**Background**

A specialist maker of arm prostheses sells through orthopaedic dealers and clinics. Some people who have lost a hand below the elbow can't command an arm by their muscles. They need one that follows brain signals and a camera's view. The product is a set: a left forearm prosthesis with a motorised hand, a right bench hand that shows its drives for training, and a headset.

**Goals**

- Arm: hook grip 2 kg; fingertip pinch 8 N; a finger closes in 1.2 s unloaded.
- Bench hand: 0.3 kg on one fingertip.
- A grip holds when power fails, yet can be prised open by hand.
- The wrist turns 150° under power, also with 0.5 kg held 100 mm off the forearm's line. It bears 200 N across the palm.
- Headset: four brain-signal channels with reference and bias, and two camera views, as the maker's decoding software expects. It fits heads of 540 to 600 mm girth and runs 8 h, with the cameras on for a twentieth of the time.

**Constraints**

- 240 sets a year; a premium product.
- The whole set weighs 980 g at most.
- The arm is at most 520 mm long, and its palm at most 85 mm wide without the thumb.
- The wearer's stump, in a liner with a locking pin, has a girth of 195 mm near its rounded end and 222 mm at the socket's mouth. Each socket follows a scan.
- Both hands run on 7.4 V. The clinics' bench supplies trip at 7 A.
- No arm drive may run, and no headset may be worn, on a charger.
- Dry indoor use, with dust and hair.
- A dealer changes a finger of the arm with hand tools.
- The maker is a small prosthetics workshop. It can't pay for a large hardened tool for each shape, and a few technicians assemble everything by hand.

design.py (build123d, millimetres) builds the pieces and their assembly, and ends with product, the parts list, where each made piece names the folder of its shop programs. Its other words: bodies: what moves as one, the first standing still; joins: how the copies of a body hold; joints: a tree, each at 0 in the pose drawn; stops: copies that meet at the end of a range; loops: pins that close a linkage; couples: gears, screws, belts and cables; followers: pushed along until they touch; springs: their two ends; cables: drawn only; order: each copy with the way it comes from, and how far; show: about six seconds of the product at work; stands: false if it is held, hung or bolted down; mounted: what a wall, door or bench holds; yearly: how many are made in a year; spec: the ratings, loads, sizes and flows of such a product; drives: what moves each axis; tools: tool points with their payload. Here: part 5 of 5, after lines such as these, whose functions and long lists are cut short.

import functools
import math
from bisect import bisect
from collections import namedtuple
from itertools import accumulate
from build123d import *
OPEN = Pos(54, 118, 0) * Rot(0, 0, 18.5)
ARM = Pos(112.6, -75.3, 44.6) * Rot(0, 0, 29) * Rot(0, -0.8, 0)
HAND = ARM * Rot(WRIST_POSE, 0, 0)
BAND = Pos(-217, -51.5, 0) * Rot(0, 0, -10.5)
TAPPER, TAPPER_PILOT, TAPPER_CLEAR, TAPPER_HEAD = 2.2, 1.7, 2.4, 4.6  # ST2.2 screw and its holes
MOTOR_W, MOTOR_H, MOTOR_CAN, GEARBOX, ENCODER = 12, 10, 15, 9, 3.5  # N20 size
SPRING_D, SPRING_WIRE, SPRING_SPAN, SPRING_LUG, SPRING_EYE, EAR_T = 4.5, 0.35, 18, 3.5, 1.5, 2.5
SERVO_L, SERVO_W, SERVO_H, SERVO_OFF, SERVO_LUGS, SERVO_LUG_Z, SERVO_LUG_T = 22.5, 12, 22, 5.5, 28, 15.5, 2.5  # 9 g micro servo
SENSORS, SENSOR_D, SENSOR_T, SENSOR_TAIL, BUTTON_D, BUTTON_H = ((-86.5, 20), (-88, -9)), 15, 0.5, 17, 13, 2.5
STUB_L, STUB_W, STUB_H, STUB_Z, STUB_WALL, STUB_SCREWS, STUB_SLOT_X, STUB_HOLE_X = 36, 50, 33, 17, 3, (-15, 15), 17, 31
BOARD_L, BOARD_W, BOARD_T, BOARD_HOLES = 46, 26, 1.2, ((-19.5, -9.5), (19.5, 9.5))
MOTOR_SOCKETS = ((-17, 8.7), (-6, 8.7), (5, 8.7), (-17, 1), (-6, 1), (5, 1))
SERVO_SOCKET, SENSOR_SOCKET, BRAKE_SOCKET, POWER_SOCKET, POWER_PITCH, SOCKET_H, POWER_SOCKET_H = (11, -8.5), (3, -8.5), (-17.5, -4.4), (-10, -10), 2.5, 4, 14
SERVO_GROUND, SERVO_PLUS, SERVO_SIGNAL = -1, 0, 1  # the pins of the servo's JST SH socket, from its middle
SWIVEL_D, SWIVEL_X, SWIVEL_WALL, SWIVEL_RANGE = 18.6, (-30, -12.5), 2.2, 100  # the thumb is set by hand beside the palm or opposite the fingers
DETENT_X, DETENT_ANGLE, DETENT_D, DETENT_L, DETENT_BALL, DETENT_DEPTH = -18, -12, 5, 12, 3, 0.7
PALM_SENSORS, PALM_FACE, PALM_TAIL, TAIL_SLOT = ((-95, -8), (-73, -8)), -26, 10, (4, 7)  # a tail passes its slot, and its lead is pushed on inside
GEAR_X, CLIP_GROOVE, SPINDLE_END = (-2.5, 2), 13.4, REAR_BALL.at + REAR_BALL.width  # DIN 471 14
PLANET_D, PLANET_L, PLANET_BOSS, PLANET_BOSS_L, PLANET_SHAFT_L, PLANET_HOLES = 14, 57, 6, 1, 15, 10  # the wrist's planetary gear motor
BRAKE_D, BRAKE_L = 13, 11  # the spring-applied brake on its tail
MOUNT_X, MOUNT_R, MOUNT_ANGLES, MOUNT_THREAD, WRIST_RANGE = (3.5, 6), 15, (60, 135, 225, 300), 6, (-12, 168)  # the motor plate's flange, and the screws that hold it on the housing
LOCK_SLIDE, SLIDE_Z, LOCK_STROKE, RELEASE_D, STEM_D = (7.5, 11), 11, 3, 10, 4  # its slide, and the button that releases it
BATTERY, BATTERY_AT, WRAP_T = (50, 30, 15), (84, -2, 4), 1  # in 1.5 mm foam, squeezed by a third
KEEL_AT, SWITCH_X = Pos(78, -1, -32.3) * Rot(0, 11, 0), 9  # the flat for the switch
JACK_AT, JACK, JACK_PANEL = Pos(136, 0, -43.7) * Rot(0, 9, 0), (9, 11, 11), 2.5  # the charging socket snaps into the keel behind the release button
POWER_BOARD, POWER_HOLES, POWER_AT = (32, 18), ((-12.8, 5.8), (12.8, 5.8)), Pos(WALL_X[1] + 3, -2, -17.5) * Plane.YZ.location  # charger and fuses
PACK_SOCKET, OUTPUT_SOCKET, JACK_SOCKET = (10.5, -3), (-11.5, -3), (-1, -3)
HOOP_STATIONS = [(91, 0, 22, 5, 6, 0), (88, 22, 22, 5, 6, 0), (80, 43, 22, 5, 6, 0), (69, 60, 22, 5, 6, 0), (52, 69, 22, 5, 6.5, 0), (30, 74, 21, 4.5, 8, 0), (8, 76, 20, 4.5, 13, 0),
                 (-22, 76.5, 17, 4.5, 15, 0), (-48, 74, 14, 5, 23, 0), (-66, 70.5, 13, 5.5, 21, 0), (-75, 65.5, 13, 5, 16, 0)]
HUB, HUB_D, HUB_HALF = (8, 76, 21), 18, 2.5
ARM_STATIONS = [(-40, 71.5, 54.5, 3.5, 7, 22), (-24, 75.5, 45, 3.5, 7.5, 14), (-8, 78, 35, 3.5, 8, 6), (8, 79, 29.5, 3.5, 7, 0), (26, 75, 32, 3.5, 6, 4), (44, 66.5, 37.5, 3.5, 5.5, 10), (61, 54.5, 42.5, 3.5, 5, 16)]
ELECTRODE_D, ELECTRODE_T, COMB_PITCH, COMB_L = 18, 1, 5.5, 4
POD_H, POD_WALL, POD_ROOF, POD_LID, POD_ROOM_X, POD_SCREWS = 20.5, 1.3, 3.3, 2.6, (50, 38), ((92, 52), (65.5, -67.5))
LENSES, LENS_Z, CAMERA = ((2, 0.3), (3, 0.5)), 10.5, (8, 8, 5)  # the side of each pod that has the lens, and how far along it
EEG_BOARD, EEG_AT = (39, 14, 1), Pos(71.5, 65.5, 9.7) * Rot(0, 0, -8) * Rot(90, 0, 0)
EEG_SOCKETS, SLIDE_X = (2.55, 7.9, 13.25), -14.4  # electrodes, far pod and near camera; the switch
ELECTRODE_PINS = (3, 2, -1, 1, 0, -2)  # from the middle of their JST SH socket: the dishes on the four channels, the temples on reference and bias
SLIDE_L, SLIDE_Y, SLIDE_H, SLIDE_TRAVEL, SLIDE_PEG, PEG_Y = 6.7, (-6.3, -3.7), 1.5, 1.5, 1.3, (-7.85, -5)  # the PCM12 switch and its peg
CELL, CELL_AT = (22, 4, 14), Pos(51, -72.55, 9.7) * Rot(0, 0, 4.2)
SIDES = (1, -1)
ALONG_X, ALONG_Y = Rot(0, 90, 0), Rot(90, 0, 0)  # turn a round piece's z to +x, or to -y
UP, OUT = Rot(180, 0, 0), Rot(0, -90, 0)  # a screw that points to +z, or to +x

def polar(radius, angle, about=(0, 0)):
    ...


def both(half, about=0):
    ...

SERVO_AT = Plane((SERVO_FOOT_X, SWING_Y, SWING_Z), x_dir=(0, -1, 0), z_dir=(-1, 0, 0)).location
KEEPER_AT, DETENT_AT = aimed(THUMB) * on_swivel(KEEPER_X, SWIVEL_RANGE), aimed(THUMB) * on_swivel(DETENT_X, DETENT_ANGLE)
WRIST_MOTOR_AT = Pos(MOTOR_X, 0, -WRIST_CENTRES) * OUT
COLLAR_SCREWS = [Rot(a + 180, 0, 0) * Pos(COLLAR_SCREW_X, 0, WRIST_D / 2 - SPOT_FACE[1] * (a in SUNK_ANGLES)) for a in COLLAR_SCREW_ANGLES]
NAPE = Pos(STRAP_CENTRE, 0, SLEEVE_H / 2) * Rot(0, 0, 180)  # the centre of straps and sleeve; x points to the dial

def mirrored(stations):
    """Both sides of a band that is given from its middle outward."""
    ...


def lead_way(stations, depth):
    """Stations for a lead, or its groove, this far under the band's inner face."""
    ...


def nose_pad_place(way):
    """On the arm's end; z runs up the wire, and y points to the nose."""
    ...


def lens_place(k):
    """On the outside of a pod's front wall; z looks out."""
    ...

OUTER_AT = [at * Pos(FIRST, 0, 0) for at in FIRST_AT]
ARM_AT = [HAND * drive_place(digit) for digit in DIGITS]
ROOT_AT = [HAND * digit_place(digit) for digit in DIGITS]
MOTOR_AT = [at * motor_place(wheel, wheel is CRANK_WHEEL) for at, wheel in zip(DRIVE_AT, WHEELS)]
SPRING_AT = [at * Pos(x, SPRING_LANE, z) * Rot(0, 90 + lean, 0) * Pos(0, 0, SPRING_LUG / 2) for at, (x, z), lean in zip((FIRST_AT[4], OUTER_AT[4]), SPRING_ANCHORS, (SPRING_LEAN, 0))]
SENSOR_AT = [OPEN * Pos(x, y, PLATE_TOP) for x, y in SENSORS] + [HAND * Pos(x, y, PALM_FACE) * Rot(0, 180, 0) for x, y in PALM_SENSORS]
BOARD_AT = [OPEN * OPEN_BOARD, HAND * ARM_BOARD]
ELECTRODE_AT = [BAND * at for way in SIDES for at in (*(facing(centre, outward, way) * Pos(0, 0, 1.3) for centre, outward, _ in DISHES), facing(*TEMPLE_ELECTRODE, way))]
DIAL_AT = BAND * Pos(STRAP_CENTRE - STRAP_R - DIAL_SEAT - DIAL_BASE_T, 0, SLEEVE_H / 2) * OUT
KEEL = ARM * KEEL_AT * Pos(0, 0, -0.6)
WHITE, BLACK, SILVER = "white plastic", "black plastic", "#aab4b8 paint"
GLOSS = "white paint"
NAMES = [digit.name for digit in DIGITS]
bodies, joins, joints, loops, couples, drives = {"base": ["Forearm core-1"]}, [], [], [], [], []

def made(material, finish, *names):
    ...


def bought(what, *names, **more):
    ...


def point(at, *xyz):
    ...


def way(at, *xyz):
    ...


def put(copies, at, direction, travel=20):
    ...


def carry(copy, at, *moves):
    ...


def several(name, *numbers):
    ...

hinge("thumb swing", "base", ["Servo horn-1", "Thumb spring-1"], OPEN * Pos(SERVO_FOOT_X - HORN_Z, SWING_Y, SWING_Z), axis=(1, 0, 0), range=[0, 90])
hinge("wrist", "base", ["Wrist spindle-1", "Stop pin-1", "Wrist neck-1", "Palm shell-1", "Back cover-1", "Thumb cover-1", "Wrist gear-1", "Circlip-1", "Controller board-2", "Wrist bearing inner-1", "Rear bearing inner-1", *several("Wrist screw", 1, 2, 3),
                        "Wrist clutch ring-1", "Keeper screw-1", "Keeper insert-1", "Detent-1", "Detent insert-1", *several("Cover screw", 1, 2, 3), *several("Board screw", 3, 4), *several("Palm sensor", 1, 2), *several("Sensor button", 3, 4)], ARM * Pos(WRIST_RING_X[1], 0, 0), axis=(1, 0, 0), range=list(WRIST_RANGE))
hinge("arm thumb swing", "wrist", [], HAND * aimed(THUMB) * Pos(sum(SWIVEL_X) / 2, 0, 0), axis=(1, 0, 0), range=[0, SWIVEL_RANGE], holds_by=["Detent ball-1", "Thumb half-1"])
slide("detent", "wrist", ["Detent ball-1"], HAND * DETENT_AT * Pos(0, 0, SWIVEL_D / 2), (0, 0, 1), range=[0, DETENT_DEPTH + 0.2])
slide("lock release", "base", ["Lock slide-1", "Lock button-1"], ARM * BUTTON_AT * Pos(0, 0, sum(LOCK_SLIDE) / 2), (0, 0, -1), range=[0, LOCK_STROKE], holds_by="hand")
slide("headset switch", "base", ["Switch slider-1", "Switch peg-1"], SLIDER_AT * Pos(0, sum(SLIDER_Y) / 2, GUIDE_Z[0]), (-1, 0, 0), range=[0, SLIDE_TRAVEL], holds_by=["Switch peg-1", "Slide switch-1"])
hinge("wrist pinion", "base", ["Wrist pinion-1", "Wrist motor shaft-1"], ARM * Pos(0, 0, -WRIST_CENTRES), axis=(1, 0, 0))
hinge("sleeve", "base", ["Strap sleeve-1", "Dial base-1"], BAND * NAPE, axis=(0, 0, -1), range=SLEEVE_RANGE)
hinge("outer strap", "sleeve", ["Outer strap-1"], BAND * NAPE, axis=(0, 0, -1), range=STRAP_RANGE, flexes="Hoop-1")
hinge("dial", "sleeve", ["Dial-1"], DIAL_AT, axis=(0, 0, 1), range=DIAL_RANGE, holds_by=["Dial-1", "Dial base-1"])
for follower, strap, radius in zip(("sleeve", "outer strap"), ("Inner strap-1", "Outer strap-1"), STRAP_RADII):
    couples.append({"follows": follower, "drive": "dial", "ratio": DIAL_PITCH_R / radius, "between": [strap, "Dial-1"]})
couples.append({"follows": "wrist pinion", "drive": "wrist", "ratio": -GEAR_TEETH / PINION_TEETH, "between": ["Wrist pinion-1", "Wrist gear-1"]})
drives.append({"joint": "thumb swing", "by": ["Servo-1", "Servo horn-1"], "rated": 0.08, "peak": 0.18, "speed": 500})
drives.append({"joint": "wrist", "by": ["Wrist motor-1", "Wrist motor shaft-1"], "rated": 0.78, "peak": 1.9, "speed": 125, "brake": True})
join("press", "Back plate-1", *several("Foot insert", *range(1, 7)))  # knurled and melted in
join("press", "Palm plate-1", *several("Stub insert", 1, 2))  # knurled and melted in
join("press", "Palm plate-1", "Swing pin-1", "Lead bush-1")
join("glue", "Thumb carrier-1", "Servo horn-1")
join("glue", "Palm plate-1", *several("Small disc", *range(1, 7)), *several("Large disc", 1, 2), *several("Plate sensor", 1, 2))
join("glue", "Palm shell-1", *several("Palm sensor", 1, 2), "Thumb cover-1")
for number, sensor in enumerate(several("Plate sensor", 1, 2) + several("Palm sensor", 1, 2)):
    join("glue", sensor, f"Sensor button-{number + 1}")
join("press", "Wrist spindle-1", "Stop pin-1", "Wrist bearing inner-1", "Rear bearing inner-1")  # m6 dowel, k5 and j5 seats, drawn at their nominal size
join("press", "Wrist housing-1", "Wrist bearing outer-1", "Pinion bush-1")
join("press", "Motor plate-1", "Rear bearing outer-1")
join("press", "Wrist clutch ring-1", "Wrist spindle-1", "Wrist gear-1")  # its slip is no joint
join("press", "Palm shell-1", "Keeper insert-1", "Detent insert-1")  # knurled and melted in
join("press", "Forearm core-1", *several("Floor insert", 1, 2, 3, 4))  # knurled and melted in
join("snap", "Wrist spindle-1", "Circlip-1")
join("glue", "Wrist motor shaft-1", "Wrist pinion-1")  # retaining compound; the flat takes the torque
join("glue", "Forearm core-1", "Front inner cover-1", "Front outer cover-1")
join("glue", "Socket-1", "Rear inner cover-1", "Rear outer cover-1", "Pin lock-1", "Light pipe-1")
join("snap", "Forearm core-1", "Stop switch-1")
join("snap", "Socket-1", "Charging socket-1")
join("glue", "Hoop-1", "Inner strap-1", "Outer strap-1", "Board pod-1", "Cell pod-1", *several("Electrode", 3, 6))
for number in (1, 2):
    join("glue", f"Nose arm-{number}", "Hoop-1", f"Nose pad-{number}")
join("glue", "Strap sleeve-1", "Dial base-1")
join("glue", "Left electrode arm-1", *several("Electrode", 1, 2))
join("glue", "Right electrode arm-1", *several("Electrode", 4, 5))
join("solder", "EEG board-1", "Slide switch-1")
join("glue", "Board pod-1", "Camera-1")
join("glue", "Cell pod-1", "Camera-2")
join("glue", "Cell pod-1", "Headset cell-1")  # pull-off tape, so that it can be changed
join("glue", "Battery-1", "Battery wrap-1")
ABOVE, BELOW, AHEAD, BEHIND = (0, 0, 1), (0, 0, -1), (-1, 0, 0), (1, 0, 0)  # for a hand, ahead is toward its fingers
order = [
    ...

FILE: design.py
    {"group": "battery", "steps": [put("Battery-1", ARM, ABOVE), {"put": ["Battery wrap-1"], "in_place": "wound"}]},
    put("Forearm core-1", ARM, ABOVE), put(several("Floor insert", 1, 2, 3, 4), ARM, BEHIND),
    put("Stop switch-1", KEEL, BELOW, 25),
    put("Power board-1", ARM, BEHIND), put(several("Board screw", 5, 6), ARM, BEHIND), put("@battery", ARM, BEHIND, 80), put("@socket", ARM, BEHIND, 30), put(several("Floor screw", 1, 2, 3, 4), ARM, BEHIND, 160),
    put("Front inner cover-1", ARM, (0, 1, 0), 40), put("Front outer cover-1", ARM, (0, -1, 0), 40), put("Rear inner cover-1", ARM, (0, 1, 0), 50), put("Rear outer cover-1", ARM, (0, -1, 0.2), 60),
    put("Collar-1", ARM, AHEAD, 30), put("@wrist unit", ARM, AHEAD, 80), *(put(f"Collar screw-{k + 1}", ARM * at, ABOVE) for k, at in enumerate(COLLAR_SCREWS)),
    put("Wrist neck-1", HAND, AHEAD), put("Palm shell-1", HAND, AHEAD), put(several("Wrist screw", 1, 2, 3), HAND, AHEAD, 30), put("Keeper insert-1", HAND * KEEPER_AT, ABOVE), put("Detent insert-1", HAND * DETENT_AT, ABOVE),
    put("@arm thumb", ARM_AT[4], (1, 0, 0), 60), put("Keeper screw-1", HAND * KEEPER_AT, ABOVE), put(["Detent-1", "Detent ball-1"], HAND * DETENT_AT, ABOVE, 25), carry("Thumb cover-1", ROOT_AT[4], (0, -1, 4), (0, -1, 30)),
    *(put(f"@arm {name}", at, ABOVE, 40) for name, at in zip(NAMES[:4], ARM_AT)),
    *(put(several("Mount screw", 2 * k + 9, 2 * k + 10), at, BELOW) for k, at in enumerate(ARM_AT[:4])),
    put(several("Palm sensor", 1, 2), HAND, BELOW), put(several("Sensor button", 3, 4), HAND, BELOW), put("@back of the hand", HAND, ABOVE, 40), put(several("Cover screw", 1, 2, 3), HAND, BELOW, 35),
    {"group": "straps", "steps": [put("Strap sleeve-1", BAND, ABOVE),
                                  *({**put(strap, BAND, ABOVE, 30), "turn": {"at": point(BAND * NAPE, 0, 0, 0), "axis": [0, 0, 1], "angle": 65 * turn}} for strap, turn in zip(("Inner strap-1", "Outer strap-1"), SIDES)),
                                  put(["Dial base-1", "Dial-1"], DIAL_AT, ABOVE)]},
    put("Hoop-1", BAND, ABOVE), put("@straps", BAND, BELOW, 30), put("Board pod-1", BAND, BELOW), put("Cell pod-1", BAND, BELOW),
    put("Left electrode arm-1", BAND, (0, 1, 0)), put("Right electrode arm-1", BAND, (0, -1, 0)), put("Hub screw-1", BAND, (0, -1, 0)), put("Hub screw-2", BAND, (0, 1, 0)),
    *(put(f"Electrode-{k + 1}", at, ABOVE, 10) for k, at in enumerate(ELECTRODE_AT)), *(carry(f"Camera-{k + 1}", BAND * lens_place(k), (0, 0, -2.6), (0, 20, 0)) for k in (0, 1)), put("Headset cell-1", BAND, BELOW),
    # The leads are plugged in under the pod, and rise in its slit with the board.
    {"group": "headset board", "steps": [put("EEG board-1", BAND, BELOW), put(["Slide switch-1", "Switch peg-1"], BAND * EEG_AT, BELOW)]},
    put("@headset board", BAND, BELOW), put("Switch slider-1", BAND, BELOW), put(["Board pod lid-1", "Cell pod lid-1"], BAND, BELOW), put(several("Lid screw", 1, 2), BAND, BELOW),
    put(several("Nose arm", 1, 2), BAND, BELOW, 10), *(put(f"Nose pad-{k + 1}", BAND * nose_pad_place(flank), BELOW, 10) for k, flank in enumerate(SIDES)),
]


# ---- Leads. A terminal is a place whose z points along its lead
def lead(d, finish, start, end, *runs):
    """From terminal to terminal, or to a free end. Each run is a body, a frame, and points in that frame."""
    spots = [(runs[0][0], start.position), *((on, (at * Pos(p)).position) for on, at, points in runs for p in points), *([(runs[-1][0], end.position)] if end else [])]
    chords = [b[1] - a[1] for a, b in zip(spots, spots[1:])]
    ways = [Vector(way(start, 0, 0, 1)), *(a * b.length ** 2 + b * a.length ** 2 for a, b in zip(chords, chords[1:])), Vector(way(end, 0, 0, -1)) if end else chords[-1]]
    return {"d": d, "finish": finish, "through": [[on, [round(v, 2) for v in p], [round(v, 3) for v in w.normalized()]] for (on, p), w in zip(spots, ways)]}


def plug(hand, xy, shift=0, height=SOCKET_H):
    return BOARD_AT[hand] * Pos(xy[0] + shift, xy[1], BOARD_T + height)


def supply_plug(hand, pole):
    return plug(hand, POWER_SOCKET, pole * POWER_PITCH / 2, POWER_SOCKET_H)


def encoder(at, edge=1):
    return at * Pos(edge * MOTOR_W / 2, 0, -GEARBOX - MOTOR_CAN - 0.6) * Rot(0, 90 * edge, 0)


def sensor_tail(k):
    return SENSOR_AT[k] * Pos(-(SENSOR_TAIL if k < 2 else PALM_TAIL), 0, SENSOR_T) * OUT


def battery_tab(pole):
    return ARM * Pos(BATTERY_AT) * Pos(BATTERY[0] / 2, 11 + 1.7 * pole, 4.5) * ALONG_X


def power_plug(xy, pole=0, height=POWER_SOCKET_H):
    return ARM * POWER_AT * Pos(xy[0] + pole * POWER_PITCH, xy[1], BOARD_T + height)


def headset_plug(k, y=0):
    return BAND * EEG_AT * Pos(EEG_SOCKETS[k], y, EEG_BOARD[2] + SOCKET_H)


def along(stations, depth, lift=0.0):
    """Points in the groove of a band."""
    return [(x, y, z + lift) for x, y, z, *_ in lead_way(stations, depth)]


def electrode_tab(k):
    """On the rim of an electrode, toward the hub."""
    at, hub = ELECTRODE_AT[k], (BAND * Pos(HUB[0], HUB[1] * SIDES[k // 3], HUB[2])).position
    toward = (at.inverse() * Pos(hub)).position
    return at * Rot(0, 0, math.degrees(math.atan2(toward.Y, toward.X))) * Pos(ELECTRODE_D / 2, 0, ELECTRODE_T) * ALONG_X


CAMERA_TABS = [BAND * lens_place(k) * Pos(3 * SIDES[k], 0, -POD_WALL - CAMERA[2]) * UP for k in (0, 1)]
CELL_TAB = BAND * CELL_AT * Pos(CELL[0] / 2 - 3, CELL[1] / 2, 0) * Rot(-90, 0, 0)
SERVO_LEAD = OPEN * SERVO_AT * Pos(-SERVO_OFF, 0, 4) * OUT
SWITCH_TABS = [KEEL * Pos(SWITCH_X + x, -2.4, 15) * ALONG_Y for x in both(3.5)]
WRIST_LEAD = ARM * WRIST_MOTOR_AT * Pos(0, PLANET_D / 2, 2 - PLANET_L) * Rot(-90, 0, 0)
THUMB_LEAD = MOTOR_AT[9] * Pos(1 - MOTOR_W / 2, 0, -GEARBOX - MOTOR_CAN - 1.2) * UP
JACK_TABS = [ARM * JACK_AT * Pos(-2, y, JACK[2] - 2) * Rot(90 if y < 0 else -90, 0, 0) for y in both(JACK[1] / 2)]
BRAKE_LEAD = ARM * WRIST_MOTOR_AT * Pos(0, BRAKE_D / 2, -PLANET_L - BRAKE_L / 2) * Rot(-90, 0, 0)
TABLE, BUNDLE, CORE, FINE, THIN = Location(), 1.6, 1.6, 0.7, 0.45  # six cores of AWG 30; one of AWG 20; twisted fine leads; an electrode's lead
RED, GREY, YELLOW, DARK, PALE = "#b02018 rubber", "#606468 rubber", "#d8c020 rubber", "black rubber", "white rubber"
HOOP_GROOVE = mirrored(HOOP_STATIONS[:-2])
SPINDLE_LANES = [polar(2, angle) for angle in (210, 90, 330, 30)]  # y and z of plus, minus, the wrist motor's lead and its brake's


def through_spindle(k, before, after):
    """The runs of a lead from the forearm into the hand. It only twists, along the wrist's axis."""
    return ("base", ARM, [*before, (SPINDLE_END, *SPINDLE_LANES[k])]), ("wrist", HAND, [(-30, *SPINDLE_LANES[k]), *after])


def through_bush(y, z):
    return [(x, 0.6 * y, STUB_Z + 0.6 * z) for x in (-7, -4.5, 2.5, 5)]


def electrode_lead(k, *points):
    return lead(THIN, GREY, electrode_tab(k), headset_plug(0, ELECTRODE_PINS[k]), ("base", BAND, points))


def to_hoop(k):
    """From electrode k of one side down into the hoop's groove, and forward as far as the pod."""
    flip, lift = SIDES[k // 3], (0.5, -0.5, 0)[k % 3]
    start = ([*along(ARM_STATIONS, 0.2)[1:3], (1.5, 76, 30), (12, 72, 27), (21, 72, 21)], [*along(ARM_STATIONS, 0.2)[5:3:-1], (15, 75.5, 30), (11, 72, 28), (19, 72.5, 20.5)], along(HOOP_GROOVE, 0.5)[15:13:-1])[k % 3]
    return [(x, flip * y, z) for x, y, z in (*start, *along(HOOP_GROOVE, 0.5, lift)[13:11:-1])], along(HOOP_GROOVE, 0.4, lift)[5:11]


# Rails
#   Arm: 7.4 V from the battery (10 A, protected), by a keyed plug to the power board's 8 A fuse, through the stop switch, which cuts every drive, to the controller's Nano-Fit socket.
#     The charging socket, 12 to 24 V, feeds only the power board's step-down charger, through a 0.5 A fuse and a diode; an adapter in it cuts the drives.
#   Open hand: 7.4 V from a bench supply that trips at 7 A, and whose switch is its stop, by the black and the white lead, which are thin-walled ETFE AWG 20.
#   On each controller, behind an 8 A fuse and a series transistor that blocks a reversed supply: 5 V, 0.9 A for the servo or the wrist's brake and 3.3 V, 0.9 A for processor, encoders and sensors, from two step-down converters.
#   Headset: 3.7 V from its cell, through the slide switch, which gives it to the USB charger only when off. 3.3 V, 8 mA for amplifier and radio, and a switched 3.3 V, 44 mA for the cameras:
#     ten hours, if they look for a twentieth of the time.
# Drives and inputs. A cable with several cores is drawn as one
#   Each gear motor: one bridge of two transistor pairs with a gate driver, limited to 1 A by a comparator, and two counter inputs for its encoder, by one six-core lead to a keyed socket.
#   Servo: a PWM pin by its white lead, 5 V by the red and the black one. Force sensors: two analogue inputs, by a twisted pair each.
#   Wrist brake: 5 V, 0.2 A through a low-side transistor and a twisted pair, only while the wrist turns. The worms hold the fingers.
#   Electrodes: four channels, reference and bias of the ADS1298, by one micro-coaxial lead each, with the shields on ground. Cameras: a serial port each. Headset and hands talk by Bluetooth.
cables = [
    # The open hand
    lead(BUNDLE, GREY, encoder(MOTOR_AT[0]), plug(0, MOTOR_SOCKETS[0]), ("base", OPEN, [(-65, 22.5, 22.5), (-65.5, 14.5, 19.5), (-66.5, 4.5, 18.5), (-62, -2, 21.5), (-53, -5.5, 19.5)])),
    lead(BUNDLE, RED, encoder(MOTOR_AT[1]), plug(0, MOTOR_SOCKETS[1]), ("base", OPEN, [(-67, 1, 24), (-61, -2.5, 23.5), (-54, -2.5, 23), (-47.5, -3, 22), (-41, -5.5, 18.5)])),
    lead(BUNDLE, GREY, encoder(MOTOR_AT[2]), plug(0, MOTOR_SOCKETS[3]), ("base", OPEN, [(-64.5, -20.5, 24), (-58.5, -23, 23.5), (-53, -20, 21.5), (-51, -16, 18.5)])),
    lead(BUNDLE, RED, encoder(MOTOR_AT[3], -1), plug(0, MOTOR_SOCKETS[4]), ("base", OPEN, [(-61, -20.5, 25.5), (-50.5, -15.5, 24), (-42, -14, 20)])),
    lead(BUNDLE, GREY, encoder(MOTOR_AT[4]), plug(0, MOTOR_SOCKETS[2]), ("thumb swing", OPEN, [(-43, 6.5, 17), (-39, 17.5, 17), (-35, 33, 14)]),
         ("base", OPEN, [(-29.5, 31, 4.4), (-29, 19.5, 4.9), (-29.5, 11.5, 17), (-28.5, 0, 21.5)])),
    lead(1.2, PALE, SERVO_LEAD, plug(0, SERVO_SOCKET, SERVO_SIGNAL), ("base", OPEN, [(-3, 66, 21), (16, 95, 10), (47, 106, 14), (69, 85, 18), (65, 38, 20), (50, 3, 18), (26, 1, 16), *through_bush(1, -1)[::-1], (-18, -6.5, 18.5), (-19.5, -20.5, 19)])),
    *(lead(0.9, finish, SERVO_LEAD * Pos(shift, 0, 0), plug(0, SERVO_SOCKET, pin), ("base", OPEN, [(x + pin, y, z) for x, y, z in ((-8, 57, 23), (-9, 53.5, 15.5), (-12, 38, 13), (-15, 12, 13), (-17, -8, 17), (-20.5, -20.5, 17.5))]))
      for finish, shift, pin in ((RED, 1.2, SERVO_PLUS), (DARK, -1.2, SERVO_GROUND))),
    lead(0.9, RED, sensor_tail(0), plug(0, SENSOR_SOCKET, -1), ("base", OPEN, [(-108, 17.5, 34.5), (-101.5, 6, 28.5), (-85.5, 2.5, 28.5), (-75.5, -3, 28.5), (-68, -3.2, 28.5), (-56.5, -5, 25.5), (-44.5, -11.5, 18.5), (-33, -21.5, 18)])),
    lead(0.9, RED, sensor_tail(1), plug(0, SENSOR_SOCKET, 1), ("base", OPEN, [(-110, -12.5, 32.5), (-101, -21, 27.5), (-85.5, -20, 28), (-71, -21, 27.5), (-56.5, -21, 28), (-42.5, -20, 23), (-31.5, -23, 18)])),
    lead(1.3, DARK, supply_plug(0, -1), None, ("base", OPEN, [(-40.5, -22.5, 28), (-35, -19.5, 27.5), (-27.5, -14.5, 24.5), (-15, -4.5, 19.5), *through_bush(-1, 1), (30, -3, 16)]),
         ("base", TABLE, [(106, 131, 16), (136, 172, 12), (128, 207, 8), (94, 237, 5), (58, 283, 3), (20, 306, 1), (-27, 299, 1), (-62, 277, 3), (-72, 227, 3), (-113, 211, 1), (-154, 216, 3), (-170, 188, 6), (-149, 150, 5),
                          (-116, 141, 2), (-88, 166, 1), (-71, 217, 1), (-65, 262, 1), (-89, 288, 2), (-112, 275, 3)])),
    lead(1.3, PALE, supply_plug(0, 1), None, ("base", OPEN, [(-37.5, -23, 28), (-31.5, -20, 27.5), (-23, -14.5, 23.5), (-14, -5.5, 17.5), *through_bush(-1, -1), (30, -8, 15.5)]),
         ("base", TABLE, [(108, 120, 14), (160, 144, 3), (206, 183, 5), (245, 211, 9), (282, 182, 9), (299, 131, 5), (272, 96, 2), (234, 90, 1), (188, 115, 3), (159, 163, 7), (151, 192, 9)])),
    lead(1.2, YELLOW, OPEN * Pos(38, -12, 15.5), None, ("base", OPEN, [(38.5, -7, 20.5), (39, -2, 15.5), (40, -7, 10.5), (46, -17, 12.5), (57, -17, 17), (57, -7, 19), (47, -7, 18), (43, -15, 20)])),  # a tie round the two supply leads
    # The arm
    *(lead(d, finish, battery_tab(pole), power_plug(PACK_SOCKET, pole), ("base", ARM, [(x, y + 1.8 * pole, z) for x, y, z in ((116, 12.5, 6.5), (124, 16, -3), (127.5, 13.5, -12.5), (126, 9.5, -19.5))]))
      for d, finish, pole in ((CORE, RED, -1), (1.2, PALE, 0), (CORE, DARK, 1))),
    lead(CORE, RED, power_plug(OUTPUT_SOCKET, 0.5), SWITCH_TABS[1], ("base", ARM, [(126.5, -13.5, -18), (125.5, -19, -10), (115, -23.5, -7), (101, -24, -7), (93.5, -17, -14)])),
    lead(CORE, RED, SWITCH_TABS[0], supply_plug(1, 1), *through_spindle(0, [(80, -12, -15.5), (60, -11.5, -10), (35, -5, -3), (20, -2, -1)], [(-40, -1.5, -1), (-52, -2, -2), (-61, -3, -12), (-72, -5.5, -18)])),
    lead(CORE, DARK, power_plug(OUTPUT_SOCKET, -0.5), supply_plug(1, -1),
         *through_spindle(1, [(126.5, -16, -17.5), (126, -21, -8.5), (115, -25.5, -4), (101, -25.5, -4), (80, -21, -8), (60, -15, -9), (35, -5, 0), (20, -0.5, 2)], [(-40, 0, 2), (-52, -3.5, 0.5), (-61, -7, -11), (-72, -8.5, -18)])),
    lead(BUNDLE, GREY, WRIST_LEAD, plug(1, MOTOR_SOCKETS[2]),
         *through_spindle(2, [(59.5, 13.5, -12.5), (42, 12, -7), (22, 4, -1.5)], [(-42.5, 0, 0), (-49.5, 0.5, -5.5), (-55, 3, -7.5), (-59, 5.5, -6)])),
    lead(0.9, YELLOW, BRAKE_LEAD, plug(1, BRAKE_SOCKET),
         *through_spindle(3, [(70, 13.5, -12.5), (59, 16, -10.5), (42, 13, -4.5), (22, 4, 1)], [(-42.5, 1.8, 1.8), (-51, 2.5, 0.5), (-57, 0.5, -5), (-64, -7, -7), (-71.5, -14, -7)])),
    # The charging socket's leads lie in a loop, so that they are plugged in before the socket goes on.
    lead(0.8, DARK, JACK_TABS[0], power_plug(JACK_SOCKET, 0.2, SOCKET_H), ("base", ARM, [(134, -11, -33), (127, -19, -29.5), (117, -18, -27.5), (113, -11, -28.5), (116.5, -6, -25.5), (115, -3, -21.3)])),
    lead(0.8, RED, JACK_TABS[1], power_plug(JACK_SOCKET, -0.2, SOCKET_H), ("base", ARM, [(134, 11, -33), (127, 16, -29.5), (117, 14, -27.5), (113, 7, -28.5), (116.5, 1.5, -24.5), (115, -2.7, -20)])),
    # The leads in the hand lie in loops, so that the back cover lifts 25 mm with its board and they can be unplugged.
    lead(BUNDLE, GREY, encoder(MOTOR_AT[5], -1), plug(1, MOTOR_SOCKETS[5]), ("wrist", HAND, [(-85, 22.5, 8), (-77, 28, 5), (-74.5, 26.5, -1.5), (-75.5, 13.5, -6.5), (-73, 9.5, -6)])),
    lead(BUNDLE, GREY, encoder(MOTOR_AT[6], -1), plug(1, MOTOR_SOCKETS[4]), ("wrist", HAND, [(-88.5, 2.5, 7.5), (-84, -5, 2), (-85, -5, -13.5), (-78.5, -1.5, -19.5), (-68.5, -1.5, -14)])),
    lead(BUNDLE, GREY, encoder(MOTOR_AT[7], -1), plug(1, MOTOR_SOCKETS[3]), ("wrist", HAND, [(-88, -11, 6.5), (-85, -20, 4), (-83, -23.5, -11.5), (-75.5, -19, -16), (-69, -15, -8.5)])),
    lead(BUNDLE, GREY, encoder(MOTOR_AT[8], -1), plug(1, MOTOR_SOCKETS[0]), ("wrist", HAND, [(-82.5, -22.5, 8), (-75.5, -30, -0.5), (-77, -27.5, -11), (-72.5, -17, -15), (-62.5, -14.5, -7)])),
    lead(BUNDLE, GREY, THUMB_LEAD, plug(1, MOTOR_SOCKETS[1]), ("arm thumb swing", HAND, []), ("wrist", HAND, [(-52, 10.5, 0), (-53.5, 1, 4.5), (-49, -14.5, -1.5), (-51, -12, -12), (-57.5, -5.5, -12)])),
    lead(0.6, RED, sensor_tail(2), plug(1, SENSOR_SOCKET, -1), ("wrist", HAND, [(-81.8, -7.5, -23.2), (-83, -3.5, -14.5), (-86.8, 4.5, -12.8), (-83, 13.8, -9), (-78.2, 9, -7), (-78.5, 4.8, -4)])),
    lead(0.6, RED, sensor_tail(3), plug(1, SENSOR_SOCKET, 1), ("wrist", HAND, [(-59.5, -8.5, -23), (-62.5, -6.5, -18.5), (-73, -12, -16), (-81, -8, -12), (-78, 3, -6)])),
    # The headset
    *(electrode_lead(k, *to_hoop(k)[0], (59, 62.5, 22.5 - k / 2), (65.5, 60, 16), (69.7, 57.7, 11.5 + ELECTRODE_PINS[k])) for k in (0, 1, 2)),
    *(electrode_lead(k, *to_hoop(k)[0], *to_hoop(k)[1], (72.5, 51.5, 22), (66, 59, 20.7), (66.5, 59.3, 14.5), (70, 57.7, 10 + ELECTRODE_PINS[k])) for k in (3, 4, 5)),
    *(lead(THIN, finish, CELL_TAB * Pos(shift, 0, 0), headset_plug(1, 2 + 2 * shift),
           ("base", BAND, [(x + shift, y, z) for x, y, z in ((59.5, -66.5, 12), (60.5, -65.5, 16.5), (61.5, -61.5, 20.5), *along(HOOP_GROOVE, 1, -0.4)[5:11], (73, 52, 22), (66.2, 58.7, 20.7), (67.3, 59.5, 13.8), (76, 57, 12))]))
      for finish, shift in ((RED, 0.25), (DARK, -0.25))),
    lead(FINE, DARK, CAMERA_TABS[1], headset_plug(1, -1), ("base", BAND, [(64, -64.5, 13.5), (61, -65.5, 15.5), (60, -61.5, 22), *along(HOOP_GROOVE, 1, 0.4)[5:11], (71.5, 53, 22.3), (65.5, 59.5, 21), (66, 60.5, 13), (76, 57, 9)])),
    lead(FINE, DARK, CAMERA_TABS[0], headset_plug(2), ("base", BAND, [(89.5, 55.3, 10.5), (85, 55.3, 10)])),
]


def knurled(size, *names):
    return bought(f"knurled pin {size}, hardened stainless", *names, finish="steel", material="stainless steel 420")


def grasp(hand, fingers, thumb):
    return {**{f"{hand} {name} knuckle": angle for name, angle in zip(NAMES, fingers)}, f"{hand} thumb knuckle": thumb}


MOTOR_THREADS = [{"male": False, "d": 1.6, "pitch": 0.35, "from": [0, y, 0], "to": [0, y, -3]} for y in both(PLANET_HOLES / 2)]
PLANETARY = "planetary gear motor 14 mm, 172:1, 6 V 2 A, with encoder and a spring-applied brake, 5 V 0.2 A, 5 mN m; its gearbox bears 0.5 N m, and 0.8 briefly"
RATCHET = "headband ratchet dial 20 mm, with pinion of module 1 and 10 teeth"
GEARMOTOR = "N20 gear motor {}:1, 6 V 1.6 A, with magnetic encoder"
SHUTTLE_LOCK = "shuttle lock for an arm liner's pin, 24 x 18, released by 3 mm of its sprung slide"
PLUNGER = "spring ball plunger M5 x 12, 19 to 29 N"
product = {
    "name": "Brain-controlled forearm prosthesis: open hand, arm and headset",
    "yearly": 240,
    "pieces": {
        **made("PA12", WHITE, "Back plate", "Palm plate", "Wrist stub", "Drive half", "Drive lid", "First segment", "Outer segment", "Thumb first segment", "Thumb outer segment", "Thumb carrier", "Carrier lid", "Sensor button",
               "Board pod", "Cell pod", "Board pod lid", "Cell pod lid", "Switch slider"),
        **made("PA12", GLOSS, "Long root", "Ring root", "Little root", "Thumb root", "Index middle", "Long middle", "Little middle", "Fingertip", "Little tip", "Thumb tip", "Back cover", "Thumb cover", "Wrist neck",
               "Front inner cover", "Front outer cover", "Rear inner cover", "Rear outer cover"),
        **made("PA12", BLACK, "Knuckle half", "Knuckle lid", "Thumb half", "Thumb lid", "Palm shell", "Forearm core", "Socket", "Inner strap", "Outer strap", "Strap sleeve"),
        **made("PA12", SILVER, "Hoop", "Left electrode arm", "Right electrode arm"),
        **made("stainless steel 303", "stainless steel", "Pivot cap", "Little pivot cap"),
        **made("phosphor bronze", "bronze", "Crank wheel", "Knuckle wheel", "Wrist gear"),
        **made("stainless steel 420", "stainless steel", "Worm", "Wrist pinion", "Root plate", "Anchor plate", "Tongue plate", "Push rod", "Thumb rod", "Curl link", "Long first link", "Ring first link", "Little first link", "Thumb link", "Index second link", "Long second link", "Little second link"),
        **made("aluminium 6061-T6", "aluminium", "Wrist spindle", "Collar", "Motor plate"),
        **made("aluminium 6061-T6", GLOSS, "Wrist housing"),
        **made("rubber NBR", "black rubber", "Tip pad", "Short pad", "Grip pad", "Pulp pad", "Thumb pad", "Thumb pulp pad", "Large buffer", "Small buffer", "Thumb buffer"),
        **made("rubber NBR", "#1d3a48 rubber", "Small disc", "Large disc"),
        **made("stainless steel 304", "stainless steel", "Thumb spring", "Nose arm"),
        **made("FR4", "black plastic", "Controller board", "Power board", "EEG board"),
        **bought(GEARMOTOR.format(75), "Open motor", finish="brass", grams=10), **bought(GEARMOTOR.format(75), "Open motor shaft", finish="steel", grams=0.7),
        **bought(GEARMOTOR.format(100), "Arm motor", finish="brass", grams=10), **bought(GEARMOTOR.format(100), "Arm motor shaft", finish="steel", grams=0.7),
        **bought(PLANETARY, "Wrist motor", finish="steel", grams=38, threads=MOTOR_THREADS), **bought(PLANETARY, "Wrist motor shaft", finish="steel", grams=1), **bought(PLANETARY, "Wrist brake", finish="blackened steel", grams=8),
        **bought("9 g micro servo, 5 V 0.7 A", "Servo", finish="#1848b0 plastic", grams=8.5), **bought("9 g micro servo, 5 V 0.7 A", "Servo horn", finish=WHITE, grams=0.5),
        **bought("ball bearing MR85 5x8x2.5", "Worm bearing inner", "Worm bearing outer", finish="steel", material="bearing steel 100Cr6"),
        **bought("thrust ball bearing F3-6M 3x6x2.8", "Thrust bearing inner", "Thrust bearing outer", finish="steel", material="bearing steel 100Cr6"),
        **bought("sintered bronze bush 3 x 6 x 2", "Nose bush", finish="bronze", material="sintered bronze"),
        **bought("tolerance ring 7 x 8 x 3, slipping at 1.4 N m", "Clutch ring", finish="stainless steel", material="stainless spring steel 301", grams=0.1),
        **bought(PLUNGER, "Detent", finish="stainless steel", grams=1, threads=[{"male": True, "d": DETENT_D, "pitch": 0.8, "from": [0, 0, 0], "to": [0, 0, DETENT_L]}]), **bought(PLUNGER, "Detent ball", finish="steel", grams=0.1),
        **bought("ISO4026 M3x6", "Keeper screw"),
        **bought("BEARING 6802", "Wrist bearing inner", "Wrist bearing outer"), **bought("BEARING 6801", "Rear bearing inner", "Rear bearing outer"),
        **bought("tolerance ring 14 x 15 x 4, slipping at 2.1 N m", "Wrist clutch ring", finish="stainless steel", material="stainless spring steel 301", grams=0.3),
        **bought("wrapped bronze bush 4 x 5 x 3", "Pinion bush", finish="bronze", material="phosphor bronze"), **bought("acetal thrust washer 14.2 x 19 x 0.5", "Thrust washer", finish=WHITE, material="POM"),
        **bought(SHUTTLE_LOCK, "Pin lock", finish=BLACK, grams=15),
        **bought(SHUTTLE_LOCK, "Lock slide", finish="stainless steel", grams=0.6, threads=[{"male": False, "d": STEM_D, "pitch": 0.7, "from": [0, 0, LOCK_SLIDE[1]], "to": [0, 0, LOCK_SLIDE[0]]}]),
        **bought("release button M4 of the shuttle lock", "Lock button", finish=BLACK, grams=2, threads=[{"male": True, "d": STEM_D, "pitch": 0.7, "from": [0, 0, LOCK_SLIDE[0]], "to": [0, 0, LOCK_SLIDE[1]]}]),
        **knurled("3 x 14", "Axle", "Knuckle pin", "Rod pin"), **knurled("3 x 15", "Arm axle"), **knurled("3 x 12", "Thumb axle"), **knurled("3 x 10", "Swing pin"), **knurled("2 x 5", "Anchor pin"), **knurled("2 x 6.5", "Tongue pin"), **knurled("2 x 8", "Neck pin"),
        **knurled("2 x 12", "Little joint pin", "Fork pin"), **knurled("2 x 14", "Joint pin", "Middle pin", "Curl pin"), **knurled("3 x 5", "Crank pin"), **bought("ISO2338 3x10", "Stop pin"),
        **bought("TAPPING 2.2x6.5", "Mount screw", "Front screw", "Post screw", "Board screw", "Lid screw"), **bought("TAPPING 2.2x9.5", "Case screw", "Carrier screw", "Cover screw"), **bought("TAPPING 2.2x7", "Servo screw"),
        **bought("countersunk tapping screw ISO 7050 ST2.2 x 6.5, A2", "Hub screw", finish="stainless steel", material="stainless steel 304", threads=[{"male": True, "d": TAPPER, "pitch": -0.8, "from": [0, 0, -0.8], "to": [0, 0, -6.5]}]),
        # The metric screws go in with thread locker
        **bought("ISO4026 M2x2.5", "Set screw"), **bought("ISO7045 M2x5", "Foot screw"), **bought("ISO7045 M1.6x10", "Motor screw"), **bought("ISO7380 M3x8", "Stub screw", "Collar screw", "Floor screw", finish="stainless steel"),
        **bought("ISO7380 M3x14", "Plate screw"), **bought("ISO7380 M3x25", "Wrist screw"),
        **bought("INSERT M2x3", "Foot insert"), **bought("INSERT M3x4", "Stub insert", "Floor insert"), **bought("INSERT M3x3", "Keeper insert"), **bought("INSERT M5x6", "Detent insert"), **bought("ORING 41x2", "Collar seal"),
        **bought("foam sealing ring 38 x 44 x 4, greased", "Wrist seal", finish="black rubber", material="foam", grams=0.2),  # stretched on, and squeezed by a quarter; it keeps dust out, not water
        **bought("foam tape 1.5 mm", "Battery wrap", finish="black rubber", material="foam", grams=0.6), **bought("rubber strain-relief bush 9 x 3", "Lead bush", finish="black rubber", material="rubber"),
        **bought("circlip DIN 471 14x1", "Circlip", finish="blackened steel", material="spring steel", flexible=True),
        **bought("force sensing resistor, 15 mm, long tail", "Plate sensor", finish="#9cc4c0 plastic", grams=0.3), **bought("force sensing resistor, 15 mm, short tail", "Palm sensor", finish="#9cc4c0 plastic", grams=0.3),
        **bought("lithium polymer battery 2S 7.4 V 800 mAh 10 A, with protection, balancer and thermistor", "Battery", finish="#3060b0 plastic", grams=45),
        **bought("lithium polymer cell 3.7 V 100 mAh, with protection and thermistor", "Headset cell", finish="aluminium", grams=2.5),
        **bought("snap-in rocker switch 21 x 15, 10 A", "Stop switch", finish=BLACK, grams=4), **bought("right-angle light pipe 3 x 13", "Light pipe", finish="clear", grams=0.1),
        **bought("snap-in DC socket 5.5 x 2.1, for a cut-out of 9 x 11", "Charging socket", finish=BLACK, grams=2),
        **bought("dry EEG comb electrode 18 mm, gilt", "Electrode", finish="#d8a820 paint", grams=1.2),
        **bought("push-on spectacle nose pad 11 x 6, soft PVC, for 1 mm wire", "Nose pad", finish="#c4ccd4 plastic", material="PVC", grams=0.1),
        **bought("slide switch PCM12, 0.3 A, with detent", "Slide switch", "Switch peg", finish=BLACK, material="PA6"),
        **bought("serial camera module 8 x 8, 3.3 V", "Camera", finish=BLACK, grams=0.6),
        **bought(RATCHET, "Dial", finish=SILVER, grams=2), **bought(RATCHET, "Dial base", finish=BLACK, grams=1),
    },

    "bodies": bodies, "joins": joins, "joints": joints, "loops": loops, "couples": couples, "drives": drives, "cables": cables, "order": order,
    "stops": [{"joint": "wrist", "at": end, "between": ["Stop pin-1", "Wrist housing-1"]} for end in WRIST_RANGE]
             + [{"joint": "arm thumb swing", "at": end, "between": ["Keeper screw-1", half]} for end, half in ((0, "Thumb lid-1"), (SWIVEL_RANGE, "Thumb half-1"))]
             + [{"joint": "lock release", "at": end, "between": ["Lock slide-1", "Pin lock-1"]} for end in (0, LOCK_STROKE)]
             + [{"joint": "headset switch", "at": end, "between": ["Switch slider-1", "Board pod-1"]} for end in (0, SLIDE_TRAVEL)],
    "followers": [{"joint": "detent", "between": ["Detent ball-1", "Thumb half-1"], "toward": -1}],
    "springs": [{"copy": f"Thumb spring-{k + 1}", "from": [a, point(SPRING_AT[k], 0, 0, 0)], "to": [b, point(SPRING_AT[k], 0, 0, SPRING_SPAN - SPRING_LUG)]}
                for k, (a, b) in enumerate((("thumb swing", "open thumb knuckle"), ("open thumb knuckle", "open thumb middle joint")))],
    "tools": [{"on": "Palm shell-1", "at": point(HAND, -115, 0, -32), "payload_kg": 2}, {"on": "Tip pad-2", "at": point(OUTER_AT[1], 25, 0, 5), "payload_kg": 0.3}],
    "stands": False, "mounted": ["Socket-1", "Wrist stub-1", "Hoop-1"],
    "show": [{"move": {"wrist": 85, "thumb swing": 85, "arm thumb swing": SWIVEL_RANGE}, "seconds": 1.4},
             {"move": {**grasp("arm", (50, 40, 25, 20), 25), **grasp("open", (72, 50, 20, 15), 46)}, "seconds": 0.9},
             {"move": {**grasp("arm", (0, 0, 0, 0), 0), **grasp("open", (0, 0, 0, 0), 0), "wrist": 100, "thumb swing": 20}, "seconds": 0.9},
             {"move": {**grasp("arm", (65, 70, 70, 70), 5), **grasp("open", (85, 85, 85, 85), 35)}, "seconds": 1.1},
             {"move": {**grasp("arm", (0, 0, 0, 0), 0), **grasp("open", (0, 0, 0, 0), 0)}, "seconds": 1},
             {"move": {"wrist": 0, "thumb swing": 0, "arm thumb swing": 0}, "seconds": 1.6}],
    "spec": {"grams": 980, "volts": 7.4},
}
